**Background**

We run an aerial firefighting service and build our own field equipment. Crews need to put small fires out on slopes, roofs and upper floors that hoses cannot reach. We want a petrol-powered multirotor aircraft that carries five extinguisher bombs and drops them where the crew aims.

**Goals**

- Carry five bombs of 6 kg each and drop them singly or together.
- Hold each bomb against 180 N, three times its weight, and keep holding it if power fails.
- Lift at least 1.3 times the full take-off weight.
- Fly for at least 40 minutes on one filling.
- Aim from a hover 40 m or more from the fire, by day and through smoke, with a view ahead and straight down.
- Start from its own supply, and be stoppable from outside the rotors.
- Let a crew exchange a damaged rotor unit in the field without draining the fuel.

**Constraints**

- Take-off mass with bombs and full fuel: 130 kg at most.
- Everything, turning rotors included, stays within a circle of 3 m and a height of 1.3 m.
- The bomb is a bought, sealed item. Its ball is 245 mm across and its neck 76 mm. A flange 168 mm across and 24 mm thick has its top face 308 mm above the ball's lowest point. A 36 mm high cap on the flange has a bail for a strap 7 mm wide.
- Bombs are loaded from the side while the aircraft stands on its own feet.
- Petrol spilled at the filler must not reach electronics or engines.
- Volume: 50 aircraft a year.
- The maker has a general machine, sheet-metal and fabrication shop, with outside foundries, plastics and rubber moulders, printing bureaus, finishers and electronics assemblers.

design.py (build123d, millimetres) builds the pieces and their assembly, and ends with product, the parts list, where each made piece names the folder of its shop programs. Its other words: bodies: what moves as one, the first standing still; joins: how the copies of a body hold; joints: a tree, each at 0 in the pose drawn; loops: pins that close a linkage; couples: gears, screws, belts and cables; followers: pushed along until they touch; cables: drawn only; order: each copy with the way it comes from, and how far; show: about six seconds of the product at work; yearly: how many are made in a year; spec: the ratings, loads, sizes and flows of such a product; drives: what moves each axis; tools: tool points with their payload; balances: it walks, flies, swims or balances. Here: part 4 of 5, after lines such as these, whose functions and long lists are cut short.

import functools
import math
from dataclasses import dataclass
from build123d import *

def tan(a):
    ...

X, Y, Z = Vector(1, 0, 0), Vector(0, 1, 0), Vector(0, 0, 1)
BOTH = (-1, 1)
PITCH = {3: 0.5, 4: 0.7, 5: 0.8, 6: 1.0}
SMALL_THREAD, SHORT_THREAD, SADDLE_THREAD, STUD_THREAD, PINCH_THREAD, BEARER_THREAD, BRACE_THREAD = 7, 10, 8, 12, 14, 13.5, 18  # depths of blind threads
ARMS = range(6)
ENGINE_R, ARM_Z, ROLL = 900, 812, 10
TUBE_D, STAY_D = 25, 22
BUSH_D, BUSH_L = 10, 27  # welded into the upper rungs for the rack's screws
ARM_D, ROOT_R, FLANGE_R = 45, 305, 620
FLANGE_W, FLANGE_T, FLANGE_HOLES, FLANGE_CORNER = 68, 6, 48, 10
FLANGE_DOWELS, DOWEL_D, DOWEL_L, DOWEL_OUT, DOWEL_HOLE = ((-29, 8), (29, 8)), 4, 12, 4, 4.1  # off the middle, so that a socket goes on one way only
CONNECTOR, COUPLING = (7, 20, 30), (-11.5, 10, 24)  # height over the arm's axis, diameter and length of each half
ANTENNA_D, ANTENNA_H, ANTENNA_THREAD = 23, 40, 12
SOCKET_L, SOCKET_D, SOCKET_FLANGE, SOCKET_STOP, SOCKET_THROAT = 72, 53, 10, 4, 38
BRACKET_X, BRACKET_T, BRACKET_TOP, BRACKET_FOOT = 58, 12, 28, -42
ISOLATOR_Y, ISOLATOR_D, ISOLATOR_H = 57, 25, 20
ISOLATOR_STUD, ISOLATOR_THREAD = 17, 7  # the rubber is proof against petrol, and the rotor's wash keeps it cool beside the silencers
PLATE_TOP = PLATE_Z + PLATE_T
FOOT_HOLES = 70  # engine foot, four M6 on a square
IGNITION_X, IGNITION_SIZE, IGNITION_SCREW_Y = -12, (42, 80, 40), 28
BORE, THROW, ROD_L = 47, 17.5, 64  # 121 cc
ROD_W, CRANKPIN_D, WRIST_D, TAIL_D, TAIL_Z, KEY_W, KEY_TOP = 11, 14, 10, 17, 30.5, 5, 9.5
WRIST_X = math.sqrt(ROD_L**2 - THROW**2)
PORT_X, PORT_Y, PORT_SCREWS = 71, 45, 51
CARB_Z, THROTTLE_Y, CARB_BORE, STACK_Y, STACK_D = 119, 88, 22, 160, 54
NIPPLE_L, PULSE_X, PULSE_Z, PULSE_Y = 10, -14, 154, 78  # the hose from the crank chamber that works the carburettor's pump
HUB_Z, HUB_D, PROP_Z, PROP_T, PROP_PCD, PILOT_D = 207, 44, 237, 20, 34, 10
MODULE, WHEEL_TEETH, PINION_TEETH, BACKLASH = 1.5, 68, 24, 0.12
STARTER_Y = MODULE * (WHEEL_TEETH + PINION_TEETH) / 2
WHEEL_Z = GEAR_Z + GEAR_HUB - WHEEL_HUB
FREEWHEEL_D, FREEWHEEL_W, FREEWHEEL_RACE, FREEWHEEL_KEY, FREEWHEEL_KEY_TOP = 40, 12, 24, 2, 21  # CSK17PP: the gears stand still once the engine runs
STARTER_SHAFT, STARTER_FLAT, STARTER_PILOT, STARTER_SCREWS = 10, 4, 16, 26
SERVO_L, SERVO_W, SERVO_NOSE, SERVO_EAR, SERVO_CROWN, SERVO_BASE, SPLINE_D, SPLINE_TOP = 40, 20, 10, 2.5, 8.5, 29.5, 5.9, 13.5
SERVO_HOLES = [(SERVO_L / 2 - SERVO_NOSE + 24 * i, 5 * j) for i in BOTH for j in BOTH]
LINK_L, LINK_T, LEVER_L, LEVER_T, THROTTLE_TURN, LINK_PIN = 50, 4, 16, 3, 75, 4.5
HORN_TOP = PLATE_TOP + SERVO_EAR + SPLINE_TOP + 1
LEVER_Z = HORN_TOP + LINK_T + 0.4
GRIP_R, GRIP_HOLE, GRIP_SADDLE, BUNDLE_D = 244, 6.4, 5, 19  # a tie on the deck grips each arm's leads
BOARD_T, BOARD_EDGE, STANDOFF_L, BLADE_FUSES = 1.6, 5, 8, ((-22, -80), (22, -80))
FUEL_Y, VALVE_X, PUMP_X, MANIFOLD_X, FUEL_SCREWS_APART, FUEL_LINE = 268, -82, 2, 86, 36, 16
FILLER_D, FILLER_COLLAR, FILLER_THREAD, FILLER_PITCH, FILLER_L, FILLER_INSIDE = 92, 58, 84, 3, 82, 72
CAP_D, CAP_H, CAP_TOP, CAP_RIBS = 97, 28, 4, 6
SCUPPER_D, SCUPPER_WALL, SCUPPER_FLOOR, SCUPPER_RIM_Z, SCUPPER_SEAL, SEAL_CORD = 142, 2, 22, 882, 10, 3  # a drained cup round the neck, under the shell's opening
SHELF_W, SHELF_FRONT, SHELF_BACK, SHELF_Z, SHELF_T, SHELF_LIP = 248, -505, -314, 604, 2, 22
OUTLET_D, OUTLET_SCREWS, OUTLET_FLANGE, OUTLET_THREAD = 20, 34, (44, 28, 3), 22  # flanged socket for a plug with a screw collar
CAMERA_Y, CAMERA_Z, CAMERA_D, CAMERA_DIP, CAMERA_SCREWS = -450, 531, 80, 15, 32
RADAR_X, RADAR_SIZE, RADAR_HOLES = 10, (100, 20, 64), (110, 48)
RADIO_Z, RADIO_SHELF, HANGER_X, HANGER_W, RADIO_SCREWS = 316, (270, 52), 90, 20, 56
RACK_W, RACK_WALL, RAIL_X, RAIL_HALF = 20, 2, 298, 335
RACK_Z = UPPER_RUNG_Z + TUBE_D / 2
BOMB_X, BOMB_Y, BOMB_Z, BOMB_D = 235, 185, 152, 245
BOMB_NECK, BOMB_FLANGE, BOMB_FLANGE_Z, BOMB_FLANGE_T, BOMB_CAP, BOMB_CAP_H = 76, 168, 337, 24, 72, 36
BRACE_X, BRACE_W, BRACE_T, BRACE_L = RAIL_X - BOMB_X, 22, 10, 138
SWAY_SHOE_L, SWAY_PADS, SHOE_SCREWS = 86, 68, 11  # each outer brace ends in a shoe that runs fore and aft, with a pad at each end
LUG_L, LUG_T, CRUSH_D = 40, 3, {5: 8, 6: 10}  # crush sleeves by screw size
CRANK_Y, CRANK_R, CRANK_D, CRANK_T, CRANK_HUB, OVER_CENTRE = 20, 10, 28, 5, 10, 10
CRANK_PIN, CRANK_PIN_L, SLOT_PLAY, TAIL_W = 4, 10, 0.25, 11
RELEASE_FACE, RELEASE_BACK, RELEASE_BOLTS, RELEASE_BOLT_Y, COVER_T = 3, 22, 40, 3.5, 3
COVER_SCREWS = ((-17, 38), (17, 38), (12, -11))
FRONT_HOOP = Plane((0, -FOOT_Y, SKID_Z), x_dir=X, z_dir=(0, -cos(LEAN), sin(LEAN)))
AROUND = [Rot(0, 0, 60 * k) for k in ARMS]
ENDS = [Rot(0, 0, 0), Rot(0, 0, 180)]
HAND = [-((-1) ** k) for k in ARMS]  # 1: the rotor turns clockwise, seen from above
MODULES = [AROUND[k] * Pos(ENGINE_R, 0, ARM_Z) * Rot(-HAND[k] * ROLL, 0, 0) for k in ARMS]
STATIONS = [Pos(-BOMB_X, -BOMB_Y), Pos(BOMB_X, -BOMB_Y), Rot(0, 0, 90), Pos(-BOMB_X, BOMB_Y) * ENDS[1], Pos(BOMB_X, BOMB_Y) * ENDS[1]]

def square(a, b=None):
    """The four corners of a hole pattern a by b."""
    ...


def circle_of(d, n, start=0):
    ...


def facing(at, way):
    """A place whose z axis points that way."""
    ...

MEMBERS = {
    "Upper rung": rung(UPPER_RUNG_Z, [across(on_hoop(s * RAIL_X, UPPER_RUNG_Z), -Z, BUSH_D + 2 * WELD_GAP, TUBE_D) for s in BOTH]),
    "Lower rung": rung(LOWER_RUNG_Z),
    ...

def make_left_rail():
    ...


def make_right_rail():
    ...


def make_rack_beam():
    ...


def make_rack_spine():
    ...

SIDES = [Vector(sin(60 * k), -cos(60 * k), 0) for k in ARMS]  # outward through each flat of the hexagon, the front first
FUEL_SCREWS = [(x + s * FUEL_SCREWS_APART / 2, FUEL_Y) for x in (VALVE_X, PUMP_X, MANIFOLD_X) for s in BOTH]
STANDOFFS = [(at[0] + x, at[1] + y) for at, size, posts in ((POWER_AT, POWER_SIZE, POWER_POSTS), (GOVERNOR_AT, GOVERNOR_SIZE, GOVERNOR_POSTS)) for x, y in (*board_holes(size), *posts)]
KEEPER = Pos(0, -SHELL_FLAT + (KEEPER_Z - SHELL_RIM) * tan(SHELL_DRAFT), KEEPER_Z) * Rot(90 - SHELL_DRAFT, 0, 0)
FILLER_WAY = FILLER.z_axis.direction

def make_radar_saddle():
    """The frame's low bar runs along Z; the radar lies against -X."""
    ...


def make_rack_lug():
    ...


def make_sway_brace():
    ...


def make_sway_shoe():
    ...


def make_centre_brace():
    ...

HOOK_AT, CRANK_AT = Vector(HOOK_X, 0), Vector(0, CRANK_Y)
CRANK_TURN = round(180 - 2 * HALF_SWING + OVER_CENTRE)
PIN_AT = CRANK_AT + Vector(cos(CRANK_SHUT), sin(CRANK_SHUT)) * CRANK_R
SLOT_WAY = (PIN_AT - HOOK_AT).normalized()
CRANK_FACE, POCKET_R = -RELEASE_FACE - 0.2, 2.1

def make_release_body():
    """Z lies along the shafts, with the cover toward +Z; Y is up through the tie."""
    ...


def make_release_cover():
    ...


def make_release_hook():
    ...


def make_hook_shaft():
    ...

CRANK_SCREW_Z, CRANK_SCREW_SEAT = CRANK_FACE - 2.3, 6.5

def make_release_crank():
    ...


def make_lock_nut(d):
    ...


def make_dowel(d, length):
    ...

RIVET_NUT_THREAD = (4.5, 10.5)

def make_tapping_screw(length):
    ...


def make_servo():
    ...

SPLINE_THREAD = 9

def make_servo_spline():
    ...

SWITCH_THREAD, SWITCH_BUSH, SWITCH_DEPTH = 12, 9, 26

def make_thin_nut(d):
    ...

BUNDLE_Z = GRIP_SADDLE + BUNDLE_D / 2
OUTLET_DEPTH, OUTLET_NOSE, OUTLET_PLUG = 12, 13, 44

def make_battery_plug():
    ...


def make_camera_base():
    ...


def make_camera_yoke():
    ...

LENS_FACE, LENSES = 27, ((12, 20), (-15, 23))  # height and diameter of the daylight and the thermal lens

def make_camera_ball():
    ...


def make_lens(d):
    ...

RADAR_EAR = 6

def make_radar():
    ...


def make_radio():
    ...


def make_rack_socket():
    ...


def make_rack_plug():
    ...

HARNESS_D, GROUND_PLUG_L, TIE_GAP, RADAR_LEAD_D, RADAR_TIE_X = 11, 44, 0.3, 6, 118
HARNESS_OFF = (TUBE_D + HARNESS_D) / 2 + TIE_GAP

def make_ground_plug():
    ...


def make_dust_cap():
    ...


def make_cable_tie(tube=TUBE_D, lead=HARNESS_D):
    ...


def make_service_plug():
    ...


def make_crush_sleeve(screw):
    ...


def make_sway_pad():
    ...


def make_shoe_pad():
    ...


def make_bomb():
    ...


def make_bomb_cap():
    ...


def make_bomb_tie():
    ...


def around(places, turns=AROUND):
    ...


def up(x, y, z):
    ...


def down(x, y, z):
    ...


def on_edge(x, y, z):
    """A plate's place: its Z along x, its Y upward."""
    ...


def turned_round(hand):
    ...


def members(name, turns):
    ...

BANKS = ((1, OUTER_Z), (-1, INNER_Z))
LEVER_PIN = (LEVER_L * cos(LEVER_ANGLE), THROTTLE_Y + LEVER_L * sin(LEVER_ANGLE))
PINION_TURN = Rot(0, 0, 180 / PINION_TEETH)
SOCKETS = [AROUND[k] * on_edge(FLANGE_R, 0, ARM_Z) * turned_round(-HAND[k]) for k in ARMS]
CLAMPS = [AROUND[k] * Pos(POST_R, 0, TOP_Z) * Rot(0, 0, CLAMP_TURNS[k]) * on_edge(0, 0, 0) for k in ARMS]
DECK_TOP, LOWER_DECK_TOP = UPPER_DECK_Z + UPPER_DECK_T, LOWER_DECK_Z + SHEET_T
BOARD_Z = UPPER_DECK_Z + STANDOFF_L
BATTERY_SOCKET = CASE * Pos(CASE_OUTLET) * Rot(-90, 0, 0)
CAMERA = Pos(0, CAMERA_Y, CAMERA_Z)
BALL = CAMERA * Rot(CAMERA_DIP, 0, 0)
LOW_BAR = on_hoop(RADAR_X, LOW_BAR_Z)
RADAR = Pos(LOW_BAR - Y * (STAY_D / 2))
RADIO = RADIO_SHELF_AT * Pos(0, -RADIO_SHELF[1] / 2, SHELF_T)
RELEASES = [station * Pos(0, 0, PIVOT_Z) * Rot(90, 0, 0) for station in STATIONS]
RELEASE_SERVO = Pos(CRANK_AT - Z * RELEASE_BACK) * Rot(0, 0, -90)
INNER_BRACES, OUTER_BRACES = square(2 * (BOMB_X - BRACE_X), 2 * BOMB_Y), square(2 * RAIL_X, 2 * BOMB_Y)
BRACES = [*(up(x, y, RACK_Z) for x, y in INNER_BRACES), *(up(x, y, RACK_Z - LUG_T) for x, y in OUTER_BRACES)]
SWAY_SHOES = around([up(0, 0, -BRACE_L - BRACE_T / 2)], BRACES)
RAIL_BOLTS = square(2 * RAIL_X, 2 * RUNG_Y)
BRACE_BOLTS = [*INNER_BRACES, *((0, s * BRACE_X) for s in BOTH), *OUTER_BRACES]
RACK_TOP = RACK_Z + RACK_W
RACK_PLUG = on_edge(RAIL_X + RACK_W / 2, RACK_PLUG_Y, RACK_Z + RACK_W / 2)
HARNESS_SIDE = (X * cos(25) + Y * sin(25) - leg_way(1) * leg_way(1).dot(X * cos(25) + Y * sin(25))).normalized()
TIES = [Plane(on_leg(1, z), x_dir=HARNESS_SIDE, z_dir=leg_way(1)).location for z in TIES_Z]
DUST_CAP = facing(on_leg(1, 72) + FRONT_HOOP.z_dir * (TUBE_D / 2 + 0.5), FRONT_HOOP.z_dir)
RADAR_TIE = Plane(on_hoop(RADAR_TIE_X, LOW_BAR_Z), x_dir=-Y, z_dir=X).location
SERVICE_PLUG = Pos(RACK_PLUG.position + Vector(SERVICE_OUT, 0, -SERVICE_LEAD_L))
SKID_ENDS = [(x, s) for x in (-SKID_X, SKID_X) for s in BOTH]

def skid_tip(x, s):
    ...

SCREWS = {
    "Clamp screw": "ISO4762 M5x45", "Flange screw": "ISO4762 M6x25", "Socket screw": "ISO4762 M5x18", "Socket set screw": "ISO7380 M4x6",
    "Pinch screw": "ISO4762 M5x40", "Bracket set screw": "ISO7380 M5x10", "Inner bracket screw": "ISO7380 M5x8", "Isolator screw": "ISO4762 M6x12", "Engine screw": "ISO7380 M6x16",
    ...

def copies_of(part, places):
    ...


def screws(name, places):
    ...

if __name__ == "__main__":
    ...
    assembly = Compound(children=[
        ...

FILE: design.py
        *copies_of(make_tapping_screw(9.5), [BATTERY_SOCKET * up(s * OUTLET_SCREWS / 2, 0, OUTLET_FLANGE[2]) for s in BOTH]),  # Outlet screw
        *copies_of(make_battery_plug(), [BATTERY_SOCKET]),  # Battery plug
        *copies_of(make_camera_base(), [CAMERA]),  # Camera base
        *copies_of(make_camera_yoke(), [CAMERA]),  # Camera yoke
        *copies_of(make_camera_ball(), [BALL]),  # Camera ball
        *copies_of(make_lens(LENSES[0][1]), [BALL * facing((0, 5 - LENS_FACE, LENSES[0][0]), -Y)]),  # Daylight lens
        *copies_of(make_lens(LENSES[1][1]), [BALL * facing((0, 5 - LENS_FACE, LENSES[1][0]), -Y)]),  # Thermal lens
        *screws("Camera screw", [up(x, CAMERA_Y + y, SHELF_Z) for x, y in square(CAMERA_SCREWS)]),  # Camera screw
        *copies_of(make_radar(), [RADAR]),  # Radar
        *copies_of(make_radar_saddle(), [on_edge(*(LOW_BAR + X * (s * RADAR_HOLES[0] / 2))) for s in BOTH]),  # Radar saddle
        *screws("Radar screw", [RADAR * facing((x, -RADAR_EAR, z), -Y) for x, z in square(*RADAR_HOLES)]),  # Radar screw
        *copies_of(make_cable_tie(STAY_D, RADAR_LEAD_D), [RADAR_TIE]),  # Radar tie
        *copies_of(make_radio(), [RADIO]),  # Radio
        *screws("Radio screw", [RADIO * down(s * RADIO_SCREWS / 2, 0, -SHELF_T) for s in BOTH]),  # Radio screw
        *copies_of(make_right_rail(), members("Right rail", ENDS[:1])),  # Right rail
        *copies_of(make_left_rail(), members("Left rail", ENDS[1:])),  # Left rail
        *screws("Rail screw", [up(x, y, RACK_TOP) for x, y in RAIL_BOLTS]),  # Rail screw
        *copies_of(make_crush_sleeve(5), [up(x, y, RACK_Z + RACK_WALL) for x, y in RAIL_BOLTS]),  # Rail sleeve
        *copies_of(make_lock_nut(5), [down(x, y, RACK_Z - BUSH_L) for x, y in RAIL_BOLTS]),  # Rail nut
        *copies_of(make_rack_beam(), members("Rack beam", ENDS)),  # Rack beam
        *copies_of(make_rack_spine(), members("Rack spine", ENDS[:1])),  # Rack spine
        *copies_of(make_rack_lug(), [up(x, y, RACK_Z - LUG_T) * turned_round(x / RAIL_X) for x, y in OUTER_BRACES]),  # Rack lug
        *copies_of(make_sway_brace(), BRACES),  # Sway brace
        *copies_of(make_sway_shoe(), SWAY_SHOES),  # Sway shoe
        *screws("Shoe screw", around([down(s * SHOE_SCREWS / 2, 0, -BRACE_T / 2) for s in BOTH], SWAY_SHOES)),  # Shoe screw
        *copies_of(make_sway_pad(), [up(x, y + s * SWAY_PADS / 2, BOMB_FLANGE_Z) for x, y in INNER_BRACES + OUTER_BRACES for s in BOTH]),  # Sway pad
        *copies_of(make_thin_nut(6), around([down(0, s * SWAY_PADS / 2, -BRACE_T / 2) for s in BOTH], SWAY_SHOES)),  # Pad nut
        *copies_of(make_centre_brace(), [up(0, s * BRACE_X, RACK_Z) * Rot(90, 0, 0) for s in BOTH]),  # Centre brace
        *copies_of(make_shoe_pad(), [up(0, s * BRACE_X, BOMB_FLANGE_Z) for s in BOTH]),  # Shoe pad
        *screws("Brace screw", [up(x, y, RACK_TOP) for x, y in BRACE_BOLTS]),  # Brace screw
        *copies_of(make_crush_sleeve(6), [up(x, y, RACK_Z + RACK_WALL) for x, y in BRACE_BOLTS]),  # Brace sleeve
        *copies_of(make_release_body(), RELEASES),  # Release body
        *copies_of(make_release_cover(), around([up(0, 0, RELEASE_FACE)], RELEASES)),  # Release cover
        *screws("Cover screw", around([up(x, y, RELEASE_FACE + COVER_T) for x, y in COVER_SCREWS], RELEASES)),  # Cover screw
        *copies_of(make_release_hook(), RELEASES),  # Release hook
        *copies_of(make_hook_shaft(), around([Pos(HOOK_AT)], RELEASES)),  # Hook shaft
        *copies_of(make_release_crank(), around([Pos(CRANK_AT)], RELEASES)),  # Release crank
        *copies_of(make_dowel(CRANK_PIN, CRANK_PIN_L), around([Pos(PIN_AT + Z * (CRANK_FACE - CRANK_T))], RELEASES)),  # Crank pin
        *copies_of(make_servo(), around([RELEASE_SERVO], RELEASES)),  # Release servo
        *copies_of(make_servo_spline(), around([RELEASE_SERVO], RELEASES)),  # Servo spline
        *screws("Release servo screw", around([RELEASE_SERVO * down(x, y, -SERVO_EAR) for x, y in SERVO_HOLES], RELEASES)),  # Release servo screw
        *screws("Spline screw", around([Pos(CRANK_AT + Z * CRANK_SCREW_Z)], RELEASES)),  # Spline screw
        *copies_of(make_crush_sleeve(5), around([up(s * RELEASE_BOLTS / 2, RELEASE_BOLT_Y, RACK_Z + RACK_WALL) for s in BOTH], STATIONS)),  # Crush sleeve
        *screws("Release screw", around([up(s * RELEASE_BOLTS / 2, RELEASE_BOLT_Y, RACK_TOP) for s in BOTH], STATIONS)),  # Release screw
        *copies_of(make_rack_socket(), [RACK_PLUG]),  # Rack socket
        *copies_of(make_rack_plug(), [RACK_PLUG]),  # Rack plug
        *copies_of(make_service_plug(), [SERVICE_PLUG]),  # Service plug
        *copies_of(make_cable_tie(), TIES[:-1]),  # Cable tie
        *copies_of(make_cable_tie(), TIES[-1:]),  # Plug tie
        *copies_of(make_ground_plug(), [TIES[-1] * up(HARNESS_OFF, 0, 0)]),  # Ground plug
        *copies_of(make_dust_cap(), [DUST_CAP]),  # Dust cap
        *copies_of(make_bomb(), STATIONS),  # Bomb
        *copies_of(make_bomb_cap(), STATIONS),  # Bomb cap
        *copies_of(make_bomb_tie(), STATIONS),  # Bomb tie
    ])


# Pieces
ALUMINIUM, SHEET = "aluminium 6061-T6", "aluminium 5052-H32"
PAINT, ANODISED, BRIGHT, BLACK, RUBBER = "#1c1c1e paint", "#17171a anodised", "aluminium", "black plastic", "black rubber"
MADE = {
    **{name: (ALUMINIUM, PAINT) for name in MEMBERS},
    "Hoop": (ALUMINIUM, PAINT), "Skid": (ALUMINIUM, PAINT), "Root flange": (ALUMINIUM, PAINT), "Rung bush": (ALUMINIUM, PAINT), "Antenna mast": (ALUMINIUM, PAINT),
    "Radio shelf": (SHEET, PAINT), "Rack lug": (SHEET, PAINT), "Radar saddle": (ALUMINIUM, PAINT),
    **{name: (ALUMINIUM, ANODISED) for name in ("Arm tube", "Mirrored arm tube", "Left rail", "Right rail", "Post clamp", "Arm socket", "Engine bracket", "Latch block", "Tray bearer",
                                                "Bearer cap", "Sway brace", "Sway shoe", "Centre brace")},
    **{name: (SHEET, ANODISED) for name in ("Ignition tray", "Lower deck", "Upper deck", "End panel", "Side panel", "Battery tray", "Battery angle", "Battery lid")},
    **{name: (ALUMINIUM, BRIGHT) for name in ("Engine plate", "Propeller washer", "Release body", "Release cover")},
    "Starter wheel": ("aluminium 7075-T6", BRIGHT), "Starter pinion": ("alloy steel 42CrMo4", "blackened steel"), "Arm plug": ("acetal (POM)", BLACK),
    "Release hook": ("stainless steel 304", "stainless steel"), "Hook shaft": ("stainless steel 303", "stainless steel"), "Release crank": ("brass C360", "brass"),
    "Shell": ("ASA", "#f8343a plastic"), "Tank": ("HDPE", BLACK), "Filler neck": ("HDPE", "#dcd6dc plastic"), "Scupper": ("PA12", BLACK), "Gutter": ("PA12", BLACK), "Junction disc": ("rubber NBR", RUBBER),
    "Battery case": ("PA12", "#2c2e30 plastic"), "Power board": ("FR4", "green plastic"), "Governor board": ("FR4", "green plastic"),
}


def thread(d, at, way, length, male=False, pitch=None):
    return {"male": male, "d": d, "pitch": pitch or PITCH[d], "from": list(Vector(at)), "to": list(Vector(at) + Vector(way) * length)}


def bought(name, finish, material, grams, threads=()):
    return {"bought": name, "finish": finish, "material": material, "grams": grams, **({"threads": list(threads)} if threads else {})}


ENGINE = "two-stroke petrol motor, flat twin 120 cc 9 kW, with pump carburettor, solenoid enricher, Hall speed sensor and head thermistor"
STARTER = "brushless starter motor 24 V 400 W with driver, enricher output and planetary gearbox, 4 N m and 11 N m at its current limit"
FREEWHEEL = "sprag freewheel CSK17PP on its ball bearing, 17 x 40 x 12, 30 N m and 60 N m peak, overruns to 7350 rpm, with keys"
ISOLATOR = "tear-off-proof bobbin mount 25 x 20, NBR on interlocked steel parts that hold 2 kN without it, M6 stud and M6 hole"
ARM_CONNECTOR, ARM_COUPLING = "sealed latching hybrid connector, 2 poles 25 A and 10 poles 5 A", "dry-break fuel coupling for 4 mm hose, FKM seals"
THROTTLE_SERVO, LOCK_SERVO = "digital servo 7.4 V 2 N m, metal gears, position sensor", "digital servo 7.4 V 3 N m, metal gears, position sensor"
GIMBAL = "two-axis gimbal camera 24 V 12 W, daylight and thermal, with a brushless motor and an encoder on each axis"
BOMB, CAP, RACK_CONNECTOR = "dry powder extinguisher bomb 6 L, filled and sealed", "fuel tank cap 95 mm with NBR seal and vent", "sealed circular connector, 2 poles 20 A and 6 poles 5 A, with boot"
CAST = "#c9cbcb paint"
FOOT_THREADS = [thread(6, (x, y, PLATE_TOP), Z, 12) for x, y in square(FOOT_HOLES)]
FUEL_THREADS = [thread(4, (s * FUEL_SCREWS_APART / 2, 0, 0), Z, 8) for s in BOTH]
SWITCH_THREADS = [thread(SWITCH_THREAD, (0, 0, SWITCH_BUSH), -Z, SWITCH_BUSH + 1, True, 0.75)]
BOUGHT = {
    **{name: {"bought": size, "finish": "stainless steel"} for name, size in SCREWS.items()},
    "Clamp nut": {"bought": "ISO7040 M5"}, "Rail nut": {"bought": "ISO7040 M5"}, "Flange nut": {"bought": "ISO7040 M6"}, "Isolator nut": {"bought": "ISO7040 M6"},
    "Flange dowel": {"bought": f"ISO2338 {DOWEL_D}x{DOWEL_L}"}, "Crank pin": {"bought": f"ISO2338 {CRANK_PIN}x{CRANK_PIN_L}"}, "Clinch nut": {"bought": "CLINCH M4"}, "Standoff": {"bought": "STANDOFF M3x8"},
    "Case insert": {"bought": "INSERT M5x8"}, "Keeper rivet": {"bought": "RIVET 3x4"}, "Lid screw": {"bought": "TAPPING 2.9x13", "finish": "blackened steel"},
    "Outlet screw": {"bought": "TAPPING 2.9x9.5", "finish": "blackened steel"},
    "Rivet nut": bought("blind rivet nut M4, flush head, knurled, grip 0.5 to 2.5", "zinc steel", "steel", 1, [thread(4, (0, 0, -RIVET_NUT_THREAD[0]), -Z, RIVET_NUT_THREAD[1] - RIVET_NUT_THREAD[0])]),
    **{f"Crankcase {hand}": bought(ENGINE, BRIGHT, "aluminium", 650, FOOT_THREADS) for hand in ("CW", "CCW")},
    "Cylinder": bought(ENGINE, CAST, "aluminium", 430, [thread(5, (PORT_X, -PORT_Y, s * PORT_SCREWS / 2), Y, 11) for s in BOTH]),
    "Spark plug": bought(ENGINE, "chrome", "steel", 35), "Plug boot": bought(ENGINE, RUBBER, "silicone", 8), "Main bearing": bought(ENGINE, "steel", "steel", 38),
    "Crankshaft": bought(ENGINE, BRIGHT, "steel", 760, [*(thread(5, (x, y, PROP_Z), -Z, 14) for x, y in circle_of(PROP_PCD, 6)), thread(6, (0, 0, TAIL_Z), Z, STUD_THREAD)]),
    "Connecting rod": bought(ENGINE, "steel", "steel", 50), "Piston": bought(ENGINE, BRIGHT, "aluminium", 85), "Carburettor": bought(ENGINE, "#77797b paint", "aluminium", 290),
    **{f"Throttle {name}": bought(ENGINE, "brass", "brass", 14, [thread(3, (LEVER_PIN[0], h * (LEVER_PIN[1] - THROTTLE_Y), HORN_TOP), Z, 7.4)]) for name, h in (("CW", 1), ("CCW", -1))},
    **{f"{bank} silencer": bought(f"canister silencer for a 120 cc twin, {bank.lower()} cylinder", "#2c2d2e paint", "aluminium", 150) for bank in ("Outer", "Inner")},
    "Air filter": bought("foam air filter, 54 mm rubber neck", "#1b191c foam", "foam", 55), "Band clamp": bought("worm-drive hose clamp 50-70", "stainless steel", "stainless steel", 22),
    **{f"Propeller {hand}": bought(f"carbon propeller 31 x 10 {hand}", "#4c4c4b plastic", "carbon fibre", 260) for hand in ("CW", "CCW")},
    "Starter": bought(STARTER, "stainless steel", "steel", 440, [thread(4, (s * STARTER_SCREWS / 2, 0, 0), Z, 8) for s in BOTH]),
    "Starter driver": bought(STARTER, BLACK, "aluminium", 60), "Starter shaft": bought(STARTER, "steel", "steel", 30),
    "Freewheel": bought(FREEWHEEL, "steel", "steel", 47), "Freewheel race": bought(FREEWHEEL, "steel", "steel", 23), "Tail washer": bought("wide washer 6.4 x 25 x 1.5", "stainless steel", "stainless steel", 5),
    "Isolator": bought(ISOLATOR, RUBBER, "rubber NBR", 45, [thread(6, (0, 0, 0), -Z, ISOLATOR_STUD, True), thread(6, (0, 0, ISOLATOR_H), -Z, ISOLATOR_THREAD)]),
    **dict.fromkeys(("Root connector", "Arm connector"), bought(ARM_CONNECTOR, BLACK, "PA6", 16)), **dict.fromkeys(("Root coupling", "Arm coupling"), bought(ARM_COUPLING, "chrome", "brass", 9)),
    "Ignition": bought("twin CDI ignition 7.4 V 0.6 A with speed output", BLACK, "aluminium", 190, [thread(4, (0, s * IGNITION_SCREW_Y, 0), -Z, 8) for s in BOTH]),
    "Throttle servo": bought(THROTTLE_SERVO, BLACK, "PA6", 62),
    "Servo horn": bought(THROTTLE_SERVO, BRIGHT, "aluminium", 6, [thread(3, (LEVER_L, 0, LEVER_Z - PLATE_TOP - SERVO_EAR), -Z, 7.4)]),
    "Pushrod": bought("servo pushrod 50 mm with two rod ends", BLACK, "steel", 5),
    "Release servo": bought(LOCK_SERVO, BLACK, "PA6", 66), "Servo spline": bought(LOCK_SERVO, "steel", "steel", 3, [thread(3, (0, 0, SPLINE_TOP), -Z, SPLINE_THREAD)]),
    **dict.fromkeys(("Crush sleeve", "Rail sleeve"), bought("spacer 8 x 5.3 x 18", BRIGHT, "aluminium", 1)), "Brace sleeve": bought("spacer 10 x 6.3 x 18", BRIGHT, "aluminium", 2),
    "Skid cap": bought("domed rubber ferrule for 25 mm tube", RUBBER, "rubber EPDM", 16), "Skid sleeve": bought("rubber sleeve 25 x 38 x 36", RUBBER, "rubber EPDM", 13),
    "Antenna": bought("helical GNSS antenna 5 V, M12 stud", BLACK, "ABS", 25, [thread(ANTENNA_THREAD, (0, 0, 0), -Z, 10, True, 1.75)]),
    "Shell cushion": bought("self-adhesive rubber strip 14 x 2.5", RUBBER, "rubber EPDM", 3), "Tank cushion": bought("rubber saddle profile for 22 mm tube", RUBBER, "rubber NBR", 90),
    "Tank pad": bought("self-adhesive foam strip 30 x 18", "black foam", "foam", 15), "Pack pad": bought("self-adhesive foam strip 20 x 12", "black foam", "foam", 3),
    "Tank trim": bought("rubber edge trim for 1.5 mm sheet", RUBBER, "rubber NBR", 70), "Tank bush": bought("push-in tank bush for a 16 mm hole and a 10 mm stem", RUBBER, "rubber NBR", 2),
    "Tank cap": bought(CAP, "#e01c24 plastic", "HDPE", 55, [thread(FILLER_THREAD, (0, 0, 0), -Z, CAP_H - CAP_TOP, pitch=FILLER_PITCH)]), "Cap vent": bought(CAP, "brass", "brass", 4),
    "Cap seal": bought(CAP, RUBBER, "rubber NBR", 5), "Scupper seal": {"bought": f"ORING {FILLER_D - 1}x{SEAL_CORD}", "material": "rubber NBR"},
    "Fuel pickup": bought("fuel pickup elbow with dip tube and barbed stem", BLACK, "PA6", 18), "Level sender": bought("capacitive fuel level sensor 5 V 0.1 W with barbed stem", BLACK, "aluminium", 35),
    "Fuel valve": bought("solenoid fuel shut-off valve 24 V 5 W with strainer", "brass", "aluminium", 130, FUEL_THREADS),
    "Fuel pump": bought("electric petrol lift pump 24 V 15 W, 0.3 bar, 90 L/h, free flow when stopped", "zinc steel", "steel", 260, FUEL_THREADS),
    "Fuel manifold": bought("six-way fuel manifold with barbs and a check valve in each outlet", BRIGHT, "aluminium", 100, FUEL_THREADS),
    "Flight controller": bought("flight controller 5 V 2.5 W with IMU, barometer, compass and dual GNSS receiver", "#35373b plastic", "ABS", 110),
    "Controller foam": bought("damping foam tape 5 mm", "grey foam", "foam", 3), "Stop switch": bought("sealed toggle switch 30 V 5 A with locking lever, run and stop", "chrome", "steel", 35, SWITCH_THREADS),
    "Master switch": bought("sealed changeover toggle switch 30 V 20 A with locking lever, fly and charge", "chrome", "steel", 35, SWITCH_THREADS),
    "Switch nut": {"bought": "ISO4035 M12x0.75"}, "Pad nut": {"bought": "ISO4035 M6"},
    "Grommet": bought("split multi-cable grommet with strain relief, for a 40 mm hole", RUBBER, "rubber NBR", 13), "Root bush": bought("rubber cable bush for 45 x 2 tube", RUBBER, "rubber NBR", 7),
    "Harness tie": bought("cable tie 4.8 mm with push-in saddle for a 6.4 mm hole", BLACK, "PA6", 2),
    "Drain grommet": bought("rubber grommet 8 x 12 for 1.5 mm sheet", RUBBER, "rubber NBR", 1), "Deck grommet": bought("rubber grommet 8 x 12 for 2 mm sheet", RUBBER, "rubber NBR", 1),
    "Battery socket": bought("sealed flanged socket, 2 poles 40 A, M22 collar thread", BLACK, "PA6", 22, [thread(OUTLET_THREAD, (0, 0, OUTLET_NOSE), -Z, OUTLET_NOSE - OUTLET_FLANGE[2], True, 1)]),
    "Battery plug": bought("sealed plug, 2 poles 40 A, with M22 screw collar", BLACK, "PA6", 26, [thread(OUTLET_THREAD, (0, 0, OUTLET_FLANGE[2] + 2), Z, OUTLET_NOSE - OUTLET_FLANGE[2] - 2, pitch=1)]),
    "Latch": bought("toggle latch 28 mm with screw-adjusted loop and safety catch", "stainless steel", "stainless steel", 24), "Latch keeper": bought("keeper for a 28 mm toggle latch", "stainless steel", "stainless steel", 6),
    "Battery pack": bought("lithium polymer battery 6S 22.2 V 16 Ah with protection board and thermistor", "blue plastic", "lithium polymer", 1950),
    "Camera base": bought(GIMBAL, BLACK, "aluminium", 110, [thread(3, (x, y, SHELF_Z - SHELF_T - CAMERA_Z), -Z, 8) for x, y in square(CAMERA_SCREWS)]),
    "Camera yoke": bought(GIMBAL, BLACK, "aluminium", 110), "Camera ball": bought(GIMBAL, "#2a2b2d plastic", "aluminium", 230),
    "Daylight lens": bought(GIMBAL, "#0c1012 plastic", "glass", 3), "Thermal lens": bought(GIMBAL, "#4f7a3a plastic", "glass", 8),
    "Radar": bought("obstacle radar 24 GHz, 24 V 2 W", "#2e3032 plastic", "ABS", 130),
    "Radio": bought("command and video radio 24 V 8 W with built-in aerials", BLACK, "aluminium", 110, [thread(3, (s * RADIO_SCREWS / 2, 0, 0), Z, 8) for s in BOTH]),
    "Rack socket": bought(RACK_CONNECTOR, RUBBER, "rubber CR", 25), "Rack plug": bought(RACK_CONNECTOR, "#4a5c9c plastic", "PA6", 14),
    "Ground plug": bought("sealed inline plug for the ground charger and its stop button, 3 poles 30 V 10 A", "#7f93d2 plastic", "PA6", 12), "Dust cap": bought("tethered dust cap for the inline plug", "#7f93d2 plastic", "PA6", 2),
    **dict.fromkeys(("Cable tie", "Radar tie"), bought("cable tie 4.8 mm, black", BLACK, "PA6", 1)), "Plug tie": bought("cable tie 4.8 mm, natural", "#d8dcdc plastic", "PA6", 1),
    "Service plug": bought("moulded M8 test plug on its lead", BLACK, "PA6", 5),
    "Sway pad": bought("rubber-faced adjusting foot 18 mm, M6", "#55565a plastic", "steel", 9, [thread(6, (0, 0, 25), -Z, 18, True)]),
    "Shoe pad": bought("self-adhesive rubber strip 10 x 2", RUBBER, "rubber EPDM", 2),
    "Bomb": bought(BOMB, "#ff6418 plastic", "HDPE", 5900), "Bomb cap": bought(BOMB, "#f2dcdc plastic", "HDPE", 95), "Bomb tie": bought("heavy cable tie 7 mm, 540 N", BLACK, "PA6", 3),
}
PIECES = {**{name: {"folder": name.lower().replace(" ", "_").replace("-", "_"), "material": material, "finish": finish} for name, (material, finish) in MADE.items()}, **BOUGHT}
PIECES["Filler neck"]["threads"] = [thread(FILLER_THREAD, (0, 0, FILLER_L), -Z, FILLER_L - FILLER_COLLAR - 6, True, FILLER_PITCH)]


def nth(name, k, each=1):
    """The copies of a piece that belong to unit k, counted from 0."""
    return [f"{name}-{k * each + i + 1}" for i in range(each)]


def one(name, k=0):
    return f"{name}-{k + 1}"


def every(name, count):
    return nth(name, 0, count)


def handed(name, k):
    return one(f"{name} {'CW' if HAND[k] > 0 else 'CCW'}", k // 2)


def point(place, x=0, y=0, z=0):
    return (place * Pos(x, y, z)).position


def way(place, x, y, z):
    return point(place, x, y, z) - place.position


def put(copies, source=Z, travel=60, **more):
    return {"put": [copies] if isinstance(copies, str) else copies, "from": list(Vector(source).normalized()), "travel": travel, **more}


def first(copies):
    return {"put": [copies] if isinstance(copies, str) else copies}


def group(name, *steps):
    return {"group": name, "steps": list(steps)}


def hinge(name, on, place, at=(0, 0, 0), axis=Z, **more):
    return {"name": name, "type": "hinge", "on": on, "moves": name, "at": list(point(place, *at)), "axis": list(way(place, *axis)), **more}


ROOTS = ["Side root tube-1", "Root tube-1", "Root tube-2", "Side root tube-2", "Root tube-3", "Root tube-4"]
POSTS = [one(("Side post", "Left-hand post", "Right-hand post")[k % 3], k // 3) for k in ARMS]
RADIAL = [way(turn, 1, 0, 0) for turn in AROUND]
bodies, joints, loops, couples, followers, drives, joins, order = {"frame": ["Hoop-1"]}, [], [], [], [], [], [], []

# Landing frame: TIG-welded, then powder-coated
for e, end in enumerate(ENDS):
    hoop, lower = one("Hoop", e), one("Lower rung", e)
    joins += [[hoop, other, "weld"] for other in (one("Upper rung", e), lower, *nth("Diagonal", e, 2), *every("Skid", 2), *every("Side rail", 2))]
    joins += [[stay, other, "weld"] for stay in nth("Diagonal", e, 2) for other in (lower, one("Low bar", e))]
    joins += [[one("Cross tube", e), rail, "weld"] for rail in every("Side rail", 2)]
    downward, bushes = way(end, *-FRONT_HOOP.y_dir), [one("Rung bush", i) for i in (e, e + 2)]
    joins += [[bush, one("Upper rung", e), "weld"] for bush in bushes]  # dressed flush on top
    order.append(group(f"end frame {e + 1}", first(hoop), put(one("Upper rung", e), downward, 560), put(bushes, -Z, 35), put(lower, downward, 480),
                       *(put(stay, way(end, *(X * -s * 0.6 - FRONT_HOOP.y_dir)), 200) for stay, s in zip(nth("Diagonal", e, 2), (1, -1))), put(one("Low bar", e), downward, 300)))
joins += [["Radio shelf-1", "Lower rung-2", "weld"], *([saddle, "Low bar-1", "weld"] for saddle in every("Radar saddle", 2))]
order += [
    group("ladder", first("Side rail-1"), put(every("Cross tube", 2), -X), put("Side rail-2", -X)),
    group("landing frame", first("@end frame 1"), put("@ladder", Y), put("@end frame 2", Y), put(every("Skid", 2), -Z), put("Radio shelf-1", -Y), put(every("Radar saddle", 2), Y, 30)),
    first("@landing frame"),
]
for i, (x, s) in enumerate(SKID_ENDS):
    skid = one("Skid", int(x < 0))
    joins += [[one(rubber, i), skid, "press"] for rubber in ("Skid sleeve", "Skid cap")]
    order += [{"put": [one("Skid sleeve", i)], "along": skid}, put(one("Skid cap", i), way(skid_tip(x, s), 0, 0, 1), 40)]

# Centre frame: TIG-welded in a jig, then powder-coated
steps = []
for k in ARMS:
    tube, strut = ROOTS[k], one("Strut", k)
    joins += [[tube, other, "weld"] for other in (POSTS[k], strut, one("Root flange", k), *(one(bar, (k + n) % 6) for bar in ("Ring bar", "Tie") for n in (1, 2)))]
    joins.append([POSTS[k], strut, "weld"])
    mast = [put(one("Antenna mast", k // 3))] if k % 3 == 0 else []
    order.append(group(f"corner {k + 1}", first(tube), put(POSTS[k], -Z), put(strut, RADIAL[k] - Z), *mast))
    steps += [put(f"@corner {k + 1}", RADIAL[k]) if k else first("@corner 1")]
steps += [put(one(bar, k), SIDES[k], 700) for bar in ("Ring bar", "Tie") for k in ARMS]
steps += [put(one("Root flange", k), RADIAL[k]) for k in ARMS]
joins += [[one("Antenna mast", e), one("Side root tube", e), "weld"] for e in range(2)]
for k in ARMS:
    in_side, in_top = nth("Rivet nut", k, 2), nth("Rivet nut", 6 + k, 2)
    joins += [[nut, one("Ring bar", k), "crimp"] for nut in in_side + in_top] + [[one(rubber, k), ROOTS[k], "press"] for rubber in ("Root bush", "Junction disc")]
    joins += [[one(f"Root {line}", k), one("Junction disc", k), "press"] for line in ("connector", "coupling")]
    order.append(group(f"junction {k + 1}", first(one("Junction disc", k)), *(put([one(f"Root {line}", k), one(f"Arm {line}", k)], RADIAL[k], 30) for line in ("connector", "coupling"))))
    steps += [put(in_side, SIDES[k], 15), put(in_top, Z, 15), put(one("Root bush", k), -RADIAL[k], 15), put(f"@junction {k + 1}", RADIAL[k], 40)]
joins += [[nut, "Lower deck-1", "press"] for nut in every("Clinch nut", 12)] + [[rubber, "Lower deck-1", "snap"] for rubber in (*every("Grommet", 2), "Drain grommet-1", "Tank trim-1")]
order.append(group("lower deck", first("Lower deck-1"), *(put(nth("Clinch nut", k, 2), -SIDES[k], 15) for k in ARMS), put([*every("Grommet", 2), "Drain grommet-1"]), put("Tank trim-1"),
                   put(["Stop switch-1", "Master switch-1"]), put(every("Switch nut", 2), -Z, 40), put(["Fuel valve-1", "Fuel pump-1", "Fuel manifold-1"]), put(every("Fuel screw", len(FUEL_SCREWS)), -Z, 20)))
steps.append(put("@lower deck", -Z, 200))
for e, k in enumerate((0, 3)):
    order.append(group(f"end panel {e + 1}", first(one("End panel", e)), put(one("Latch block", e), SIDES[k]), put(nth("Block screw", e, 2), -SIDES[k], 20)))
for k, panel_copy in zip(ARMS, ("@end panel 1", "Side panel-1", "Side panel-2", "@end panel 2", "Side panel-3", "Side panel-4")):
    steps += [put(panel_copy, SIDES[k], 60), put(nth("Panel screw", k, 2) + nth("Lip screw", k, 2), SIDES[k], 20)]
order.append(group("centre frame", *steps))

# Rack and releases
BOMB_DROP = BOMB_Z - BOMB_D / 2 - 1
for i, place in enumerate(RELEASES):
    name, crank, front = f"hook {i + 1}", f"crank {i + 1}", way(place, 0, 0, 1)
    bodies[name] = [one(piece, i) for piece in ("Release hook", "Hook shaft")]
    bodies[crank] = [one(piece, i) for piece in ("Release crank", "Crank pin", "Servo spline", "Spline screw")]
    bodies[f"bomb {i + 1}"] = [one(piece, i) for piece in ("Bomb", "Bomb cap", "Bomb tie")]
    joints += [hinge(crank, "frame", place, CRANK_AT, range=[0, CRANK_TURN]), hinge(name, "frame", place, HOOK_AT, -Z),
               {"name": f"bomb {i + 1}", "type": "slide", "on": "frame", "moves": f"bomb {i + 1}", "at": list(place.position), "axis": [0, 0, -1], "range": [0, BOMB_DROP], "comes_out": True}]
    loops.append({"between": [name, crank], "type": "slot", "at": list(point(place, *PIN_AT)), "axis": list(front), "along": list(way(place, *SLOT_WAY))})
    followers.append({"joint": f"bomb {i + 1}", "between": [one("Bomb tie", i), one("Release hook", i)], "toward": 1})
    # whatever pulls the shut hook open only presses the crank's pin against the slot's end, so the hook stays locked without power
    drives.append({"joint": crank, "by": [one("Release servo", i), one("Servo spline", i)], "rated": 2, "peak": 3, "speed": 360})
    joins += [[one("Hook shaft", i), one("Release hook", i), "press"], [one("Crank pin", i), one("Release crank", i), "press"], [one("Bomb tie", i), one("Bomb cap", i), "tie"]]
    order += [group(name, first(one("Hook shaft", i)), put(one("Release hook", i), front, 20)), group(crank, first(one("Release crank", i)), put(one("Crank pin", i), front, 20)),
              group(f"release {i + 1}", first(one("Release body", i)), put([one("Release servo", i), one("Servo spline", i)], -front, 30), put(nth("Release servo screw", i, 4), -front, 40),
                    put(f"@{crank}", front, 30), put(one("Spline screw", i), front, 30), put(f"@{name}", front, 30), put(one("Release cover", i), front, 20), put(nth("Cover screw", i, 3), front, 20))]
joins += [["Rack spine-1", beam, "weld"] for beam in every("Rack beam", 2)] + [[one("Rack lug", i), one("Rack beam", int(y > 0)), "weld"] for i, (x, y) in enumerate(OUTER_BRACES)]
joins += [[one("Shoe pad", e), one("Centre brace", e), "glue"] for e in range(2)] + [["Rack socket-1", "Right rail-1", "snap"], ["Service plug-1", "Rack socket-1", "press"]]
order += [
    group("rack", first("Rack beam-1"), put("Rack spine-1", Y), put("Rack beam-2", Y), put(every("Rack lug", 4), -Z),
          *(put(f"@release {i + 1}", -Z) for i in range(5)), put(every("Crush sleeve", 10)), put(every("Release screw", 10)),
          put([*every("Sway brace", 4), *every("Centre brace", 2)], -Z), put(every("Brace sleeve", 6)), put(every("Brace screw", 6)), put(every("Shoe pad", 2), -Z)),
    put(["Right rail-1", "Left rail-1"], -Y, 760), put(every("Rail sleeve", 4) + [one("Brace sleeve", i) for i in range(6, 10)], Z, 25), put(every("Rail screw", 4), Z, 60), put(every("Rail nut", 4), -Z, 20),
    put("@rack", -Z, 560), put(nth("Sway brace", 1, 4), -Z), put([one("Brace screw", i) for i in range(6, 10)], Z, 40),
    *(group(f"pad {i + 1}", first(one("Sway pad", i)), put(one("Pad nut", i), Z, 20)) for i in range(16)),
    *(step for i in range(8) for step in (group(f"shoe {i + 1}", first(one("Sway shoe", i)), *(put(f"@pad {2 * i + n}", -Z, 30) for n in (1, 2))), put(f"@shoe {i + 1}", -Z, 30))),
    put(every("Shoe screw", 16), -Z, 30),
    put(["Rack socket-1", "Rack plug-1"], X, 30), put("Service plug-1", -Z, 15),
]

# Battery tray, camera, radar and radio
bodies["camera pan"], bodies["camera tilt"] = ["Camera yoke-1"], ["Camera ball-1", "Daylight lens-1", "Thermal lens-1"]
joints += [hinge("camera pan", "frame", CAMERA, range=[-150, 150]), hinge("camera tilt", "camera pan", CAMERA, axis=X, range=[-60 - CAMERA_DIP, 110 - CAMERA_DIP])]
drives += [{"joint": "camera pan", "by": ["Camera base-1", "Camera yoke-1"], "rated": 0.1, "peak": 0.2, "speed": 30},
           {"joint": "camera tilt", "by": ["Camera yoke-1", "Camera ball-1"], "rated": 0.1, "peak": 0.2, "speed": 30}]
joins += [[piece, tube, "clamp"] for piece in (*every("Tray bearer", 2), *every("Bearer cap", 2)) for tube in ("Hoop-1", "Cross tube-1")]
joins += [[insert, "Battery case-1", "press"] for insert in every("Case insert", 4)]  # knurled, and melted in with a hot tip
joins += [[foam, "Battery lid-1", "glue"] for foam in every("Pack pad", 2)]
order += [
    put(every("Tray bearer", 2), -Z, 25), put(every("Bearer cap", 2)), put(every("Bearer screw", 4) + every("Rear bearer screw", 2)),
    group("tray", first("Battery tray-1"), put(["Camera base-1", *bodies["camera pan"], *bodies["camera tilt"]], -Z), put(every("Camera screw", 4))),
    put("@tray", Z, 140), put(every("Battery angle", 2)), put(every("Tray screw", 4)),
    group("lid", first("Battery lid-1"), put(every("Pack pad", 2), -Z)),
    group("battery", first("Battery case-1"), *(put(nth("Case insert", e, 2), X * s, 20) for e, s in enumerate(BOTH)), put("Battery socket-1", Y, 20), put(every("Outlet screw", 2), Y, 20),
          put("Battery pack-1"), put("@lid"), put(every("Lid screw", 4))),
    put("@battery", -Y, 220), *(put(nth("Case screw", e, 2), X * s, 20) for e, s in enumerate(BOTH)),
    put("Radar-1", -Y), put(every("Radar screw", 4), -Y, 30), put("Radio-1", Z, 30), put(every("Radio screw", 2), -Z, 20),
]

# Centre frame onto the landing frame; tank, upper deck and boards
# Each pair of post clamps is drawn shut on its post and its frame tube by three screws and lock nuts
order += [{"put": [nth("Post clamp", k, 2)[1]], "path": [list(way(CLAMPS[k], 0, 0, -20)), [0, 0, 200]]} for k in ARMS]
order.append(put("@centre frame", Z, 300))
for k in ARMS:
    outward = way(CLAMPS[k], 0, 0, 1)
    order += [put(nth("Post clamp", k, 2)[0], outward, 250), put(nth("Clamp screw", k, 3), outward, 50), put(nth("Clamp nut", k, 3), -outward, 15)]
joins += [[one("Tank cushion", e), one("Cross tube", e), "glue"] for e in range(2)] + [["Filler neck-1", "Tank-1", "weld"]]  # the neck is spin-welded
joins += [[bush, other, "snap"] for bush, fitting in zip(every("Tank bush", 2), ("Fuel pickup-1", "Level sender-1")) for other in ("Tank-1", fitting)]
joins += [["Scupper seal-1", other, "press"] for other in ("Scupper-1", "Filler neck-1")]
joins += [[piece, "Upper deck-1", "snap"] for piece in (*every("Harness tie", 6), "Deck grommet-1")]
joins += [[stud, "Upper deck-1", "press"] for stud in every("Standoff", len(STANDOFFS))] + [[foam, "Upper deck-1", "glue"] for foam in (*every("Tank pad", 2), "Controller foam-1")]
joins.append(["Flight controller-1", "Controller foam-1", "glue"])
order += [
    put(every("Tank cushion", 2), Z, 30), group("scupper", first("Scupper-1"), put("Scupper seal-1", -FILLER_WAY, 20)),
    group("tank", first("Tank-1"), put("Filler neck-1", FILLER_WAY), put(every("Tank bush", 2), Z, 20), put(["Fuel pickup-1", "Level sender-1"], Z, 260)), put("@tank", Z, 300),
    group("upper deck", first("Upper deck-1"), put(every("Standoff", len(STANDOFFS)), -Z, 20), put(every("Tank pad", 2), -Z), put("Deck grommet-1", Z, 20),
          put(["Power board-1", "Governor board-1"]), put(every("Board screw", len(STANDOFFS))), put("Controller foam-1"), put("Flight controller-1"), put(every("Harness tie", 6), Z, 20)),
    put("@upper deck", Z, 180), put(every("Deck screw", 12)), put("@scupper", FILLER_WAY, 100), put(every("Antenna", 2)),
]

# Engine modules and arms
for k in ARMS:
    place, h, n = MODULES[k], HAND[k], k + 1
    out, side, top = way(place, 1, 0, 0), way(place, 0, h, 0), way(place, 0, 0, 1)
    rotor, wheel, pinion, horn, rod, throttle = (f"{name} {n}" for name in ("rotor", "wheel", "pinion", "throttle servo", "pushrod", "throttle"))
    tube = one("Arm tube" if h > 0 else "Mirrored arm tube", k // 2)
    bodies[rotor] = [one("Crankshaft", k), handed("Propeller", k), one("Propeller washer", k), *nth("Propeller screw", k, 6),
                     *(one(piece, k) for piece in ("Freewheel race", "Tail washer", "Tail screw"))]
    bodies[wheel] = [one("Starter wheel", k), one("Freewheel", k)]
    bodies[pinion] = [one(piece, k) for piece in ("Starter shaft", "Starter pinion", "Pinion set screw")]
    bodies[horn], bodies[rod], bodies[throttle] = [one("Servo horn", k), one("Horn screw", k)], [one("Pushrod", k)], [handed("Throttle", k), one("Lever screw", k)]
    pin = (LEVER_PIN[0], h * LEVER_PIN[1], HORN_TOP + LINK_T / 2)
    joints += [hinge(rotor, "frame", place, (0, 0, PROP_Z), Z * -h), hinge(wheel, "frame", place, (0, 0, WHEEL_Z + FREEWHEEL_W / 2), Z * -h), hinge(pinion, "frame", place, (0, -h * STARTER_Y, PLATE_TOP), Z * -h),
               hinge(horn, "frame", place, (LINK_L, h * THROTTLE_Y, HORN_TOP), Z * -h, range=[0, THROTTLE_TURN]),
               hinge(rod, horn, place, (pin[0] + LINK_L, *pin[1:])), hinge(throttle, "frame", place, (0, h * THROTTLE_Y, CARB_Z), Z * -h)]
    loops.append({"between": [rod, throttle], "at": list(point(place, *pin)), "axis": list(top)})
    for (s, z), bank, con_rod, piston in zip(BANKS, ("outer", "inner"), nth("Connecting rod", k, 2), nth("Piston", k, 2)):
        link, slider, wrist = f"{bank} rod {n}", f"{bank} piston {n}", list(point(place, s * WRIST_X, 0, z))
        bodies[link], bodies[slider] = [con_rod], [piston]
        joints += [hinge(link, rotor, place, (0, s * THROW, z)), {"name": slider, "type": "slide", "on": "frame", "moves": slider, "at": wrist, "axis": list(out * s)}]
        loops.append({"between": [link, slider], "at": wrist, "axis": list(top)})
    # the freewheel's inner ring is keyed, so its drag doesn't reach the tail screw
    # the starter turns the crank through the freewheel at 340 rpm, with 31 N m against the 29 N m of the first compression; the running engine overruns it
    couples.append({"follows": wheel, "drive": pinion, "ratio": -PINION_TEETH / WHEEL_TEETH, "between": [one("Starter wheel", k), one("Starter pinion", k)]})
    drives += [{"joint": rotor, "by": [handed("Crankcase", k), one("Crankshaft", k)], "rated": 10, "peak": 13, "speed": 39000},
               {"joint": pinion, "by": [one("Starter", k), one("Starter shaft", k)], "rated": 4, "peak": 11, "speed": 5700},
               {"joint": horn, "by": [one("Throttle servo", k), one("Servo horn", k)], "rated": 1, "peak": 2, "speed": 750}]
    joins += [[clamp, tube, "clamp"] for clamp in (one("Arm socket", k), *nth("Engine bracket", k, 2))] + [[dowel, one("Arm socket", k), "press"] for dowel in nth("Flange dowel", k, 2)]
    joins += [[one("Freewheel", k), one("Starter wheel", k), "press"], [one("Band clamp", k), one("Air filter", k), "clamp"]]
    joins.append([one("Air filter", k), one("Carburettor", k), "press"])  # the band clamp squeezes the filter's rubber neck onto the stack
    engine = [handed("Crankcase", k), *nth("Cylinder", k, 2), *nth("Spark plug", k, 2), *nth("Plug boot", k, 2), *nth("Main bearing", k, 3), one("Crankshaft", k),
              *nth("Connecting rod", k, 2), *nth("Piston", k, 2), one("Carburettor", k), handed("Throttle", k)]
    tangent, cross = way(SOCKETS[k], 1, 0, 0), nth("Silencer screw", k, 4)
    order += [
        group(f"filter {n}", first(one("Air filter", k)), put(one("Band clamp", k), -side, 30)),
        group(wheel, first(one("Starter wheel", k)), put([one("Freewheel", k), one("Freewheel race", k)], -top, 20)),  # arrow up for a clockwise engine, down for the others
        group(f"power unit {n}", first(one("Engine plate", k)), put([one("Throttle servo", k), one("Servo horn", k)], side), put(nth("Throttle servo screw", k, 4), top, 30),
              put(one("Pushrod", k), top, 20), put(one("Horn screw", k), top, 20),
              put([one(piece, k) for piece in ("Starter", "Starter driver", "Starter shaft")], top), put(nth("Starter screw", k, 2), -top, 40),
              put(engine, top, 160), put(nth("Engine screw", k, 4), -top, 40), put(one("Lever screw", k), -top, 50),
              put(f"@{wheel}", -top, 30), put(one("Tail washer", k), -top, 20), put(one("Tail screw", k), -top, 20), put(one("Starter pinion", k), -top, 30),
              put(one("Pinion set screw", k), way(place * PINION_TURN, -1, 0, 0), 15), put(f"@filter {n}", side)),
        group(f"ignition {n}", first(one("Ignition tray", k)), put(one("Ignition", k), -top), put(nth("Ignition screw", k, 2), top, 20)),
        group(f"arm {n}", first(tube), put(nth("Engine bracket", k, 2), out, 160), put(one("Arm plug", k), out, 30), put([one("Bracket set screw", k), one("Inner bracket screw", k)], top, 20),
              put(nth("Pinch screw", k, 2), -top, 50), put(nth("Isolator", k, 4), top, 30),
              put(nth("Isolator nut", k, 4), -top, 15), put(f"@power unit {n}", top), put(nth("Isolator screw", k, 4), top, 20),
              put(one("Outer silencer", k), -side), put(cross[:2], -side, 90), put(one("Inner silencer", k), side), put(cross[2:], side, 90),
              put(f"@ignition {n}", -top), put(nth("Ignition tray screw", k, 4), -top, 20)),
        group(f"socket {n}", first(one("Arm socket", k)), put(nth("Flange dowel", k, 2), -out, 20)), put(f"@socket {n}", out), put(nth("Flange screw", k, 4), out, 90),
        *({"put": [nut], "path": [list(out * -10), list(way(SOCKETS[k], 3 * x, 3 * y, 0))]} for nut, (x, y) in zip(nth("Flange nut", k, 4), square(FLANGE_HOLES))),
        put(f"@arm {n}", out, 100),
        put(one("Socket set screw", k), tangent, 20), put(nth("Socket screw", k, 4), tangent, 30),
        put(handed("Propeller", k), top), put(one("Propeller washer", k), top, 30), put(nth("Propeller screw", k, 6), top, 50),
    ]

# Shell, harness and bombs
LEG_TIES = [*every("Cable tie", len(TIES) - 1), "Plug tie-1"]
joins += [["Gutter-1", "Shell-1", "glue"]] + [[one("Shell cushion", k), ROOTS[k], "glue"] for k in ARMS] + [[tie, "Hoop-1", "tie"] for tie in LEG_TIES] + [["Ground plug-1", "Plug tie-1", "tie"], ["Radar tie-1", "Low bar-1", "tie"]]


def loaded(i):
    """A bomb goes in from the side, over the skid and past the braces, while the aircraft stands."""
    x, y, _ = STATIONS[i].position
    side = math.copysign(1, x or 1)
    past_brace = [[0, -math.copysign((SWAY_SHOE_L + BOMB_CAP) / 2 + 3, y), 0]] if y else []
    return {"put": [one("Bomb", i), one("Bomb cap", i)], "path": [[0, 0, -BOMB_DROP], *past_brace, [side * 395 - x, 0, 0], [0, 0, 40], [side * 300, 0, 0]]}


keeper_way = [way(end * KEEPER, 0, 0, 1) for end in ENDS]
order += [
    put(every("Shell cushion", 6), Z, 40),
    group("shell", first("Shell-1"), *(put(copies, keeper_way[e], 20) for e in range(2) for copies in (one("Latch keeper", e), nth("Keeper rivet", e, 2))), put("Gutter-1", keeper_way[0], 20)), put("@shell", Z, 160),
    *(put(copies, SIDES[3 * e], 30) for e in range(2) for copies in (one("Latch", e), nth("Latch screw", e, 2))),  # in use they stay on, and open by hand
    put(["Tank cap-1", "Cap seal-1", "Cap vent-1"], FILLER_WAY, 40),
    put("Ground plug-1", HARNESS_SIDE), {"put": [*LEG_TIES, "Radar tie-1"], "in_place": "tied"}, put("Dust cap-1", -Y),
    *map(loaded, (2, 0, 1, 3, 4)), {"put": every("Bomb tie", 5), "in_place": "tied"},
    {"put": ["Battery plug-1"], "path": [[0, 12, 0], [0, 0, 45], [0, -280, 0]]},
]


# Supply rails
#   22.2 V, 40 A: battery pack, through its protection and the screwed plug at the back of its case, to the two blade fuses of the power board, in sealed holders
#     there is no generator: 120 W in flight leave the 355 Wh pack over two hours
#   22.2 V, 25 A fuse: through the sealed relay, which is closed only while an engine is cranked, to the six starters (18 A, one at a time); their leads are dead in flight
#   22.2 V, 20 A fuse: to the master switch. At "charge" it joins the pack to the ground plug alone (10 A fuse, 25.2 V 8 A charger), at "fly" to the bus (18 A with every servo stalled)
#   Each branch of the bus has a fuse of its own: stop circuit 1 A, fuel valve 1 A, lift pump 2 A, radio 1 A, camera and radar 2 A, and each of these converters
#     7.4 V, 5 A, one for each arm, on the governor board: its throttle servo (4 A stalled), and through a 1 A fuse and a switch its ignition (0.6 A)
#     7.4 V, 15 A: through the arming switch and two cores of 1.5 mm2 to the five release servos (3 A stalled; 1.6 A each under a bomb, all five together)
#       the flight controller opens all five by itself when an engine dies in flight
#     5 V, 2 A: flight controller, its two antennas and the level sender; the governor's logic runs from this or from either of two arms' rails
# Stop: the run line holds the starter relay, ignitions, fuel valve, pump and arming switch on, and no program can hold it up; it falls
#   with the stop switch, which is locked at "stop" for loading and fuelling
#   with the stop button at the end of the ground lead, or the radio's own stop output, both worked from outside the rotors
# Drivers and inputs
#   starter and enricher: the starter's driver, power lead from the power board; throttle servo: engine lead from the governor board
#   the start line and the head thermistor's pair branch off the engine lead at the arm's end; the branches aren't drawn
#   ignition and its speed output: ignition lead from the governor board; Hall sensor: grey lead to the ignition; spark plugs: two screened leads from the ignition
#   an arm's three leads and its hose part behind its flange, and the loops at its end give the slack to draw it off that far
#   release servos: rack harness from the governor board, through the blue plug; valve, pump and both switches: a lead each to the power board
#   camera, radar, radio, antennas and level sender: a lead each to the flight controller's plug, which passes on their rails and the radio's stop output
# Fuel: sump, pickup, valve, lift pump, manifold with its check valves, and each carburettor's own pump, which the crank chamber works through the pulse hose
# Hoses are NBR, pushed over their barbs and held by ear clamps, but for the gutter's two, which pull off before the shell is lifted; all are drawn to the barbs' tips
# Leads and the gutter's drains are tied to the tubes that they pass; only the ties on the deck, the leg and the radar's lead are drawn
STARTER_PLUGS = [(-48, y) for y in (16, 76, 56, 36, -24, -4)]  # on the power board, by arm
BATTERY_PLUG, MASTER_PLUG, GROUND_SOCKET, STOP_PLUG, POWER_LINK = (0, -66), (42, -64), (54, -42), (-12, 38), (10, 82)
AUX_PLUG, VALVE_PLUG, PUMP_PLUG = (42, 40), (30, 66), (54, 66)
ENGINE_PLUGS = [(16, y) for y in (18, 74, 46, -10, -38, -66)]  # on the governor board, by arm
IGNITION_PLUGS = [(38, y - 10) for _, y in ENGINE_PLUGS]
GOVERNOR_LINK, RACK_LINK, CONTROLLER_LINK = (68, 84), (68, -84), (77, 38)
LANES = {"starter": (4.5, 8), "engine": (-5, 10), "ignition": (-3.5, 2), "hose": (0, COUPLING[0])}  # y and z of each line in a root tube


def cable(d, finish, corners, bend=None):
    """A cable along straight runs between its corners, each corner rounded as widely as the runs allow."""
    corners = [Vector(c) for c in corners]
    runs = [b - a for a, b in zip(corners, corners[1:])]
    turns = [0, *(tan(a.get_angle(b) / 2) for a, b in zip(runs, runs[1:])), 0]
    room = [run.length / max(turns[i] + turns[i + 1], 1e-6) for i, run in enumerate(runs)]
    through = [(corners[0], runs[0].normalized())]
    for i in range(1, len(runs)):
        a, b, radius = runs[i - 1].normalized(), runs[i].normalized(), min(room[i - 1], room[i], bend or 12 * d)
        middle = corners[i] + (b - a).normalized() * radius * (math.hypot(1, turns[i]) - 1) if turns[i] > 0.2 else None
        for spot, heading in ((corners[i] - a * radius * turns[i], a), (middle, (a + b).normalized()), (corners[i] + b * radius * turns[i], b)):
            if spot is not None and min((spot - through[-1][0]).length, (spot - corners[-1]).length) > 2:
                through.append((spot, heading))
    through.append((corners[-1], runs[-1].normalized()))
    return {"d": d, "finish": finish, "through": [["frame", [round(v, 2) for v in spot], [round(v, 3) for v in heading]] for spot, heading in through]}


def from_board(at, plug, rise):
    foot = Vector(at[0] + plug[0], at[1] + plug[1], BOARD_Z + BOARD_T)
    return [foot, foot + Z * rise]


def through_tie(k, y, z):
    """Across the upper deck, at that place in the tie of arm k."""
    return [point(AROUND[k], GRIP_R + dr, HAND[k] * y, DECK_TOP + BUNDLE_Z + z) for dr in (-24, 0, 14)]


def in_root(k, line, r):
    y, z = LANES[line]
    return point(AROUND[k], r, HAND[k] * y, ARM_Z + z)


def through_arm(k, line, d, finish, start, rest):
    """Two lengths: from under the shell to the junction at the flange, and from there along the arm, in the lane (y, z) of the first corner beyond its end."""
    half = (COUPLING if line == "hose" else CONNECTOR)[2]
    beyond = [point(MODULES[k], x, HAND[k] * y, z) for x, y, z in [(-2 * BRACKET_X, *rest[0][1:]), *rest]]
    return [cable(d, finish, [*start, in_root(k, line, ROOT_R - (30 if line == "hose" else 12)), in_root(k, line, FLANGE_R - half)]),
            cable(d, finish, [in_root(k, line, FLANGE_R + half), in_root(k, line, FLANGE_R + SOCKET_L), *beyond])]


def over_boards(k):
    return point(AROUND[k], GRIP_R - 56, 0, 868)


SLEEVE, HOSE, GREY = "#232325 plastic", "#2a2420 rubber", "#b4b6b4 plastic"
IGNITION_END = IGNITION_SIZE[1] / 2
FUEL_INLET = Vector(0, THROTTLE_Y + 22 + NIPPLE_L, CARB_Z - 25)
# The hoses stay under the upper deck. By arm: the height at which each leaves the manifold, and its corners round the tank
HOSE_RUNS = [(783, [(178, 228, 783), (200, 0, 800)]), (800, []), (800, [(-30, 242, 798)]), (783, [(20, 286, 783), (-112, 286, 783), (-180, 222, 783), (-166, 130, 790), (-200, 0, 800)]),
             (792, [(20, 296, 792), (-60, 296, 792), (-118, 292, 772), (-166, 226, 772), (-165, -170, 790)]), (792, [(130, 240, 792), (162, 210, 792), (165, -170, 790)])]
cables = []
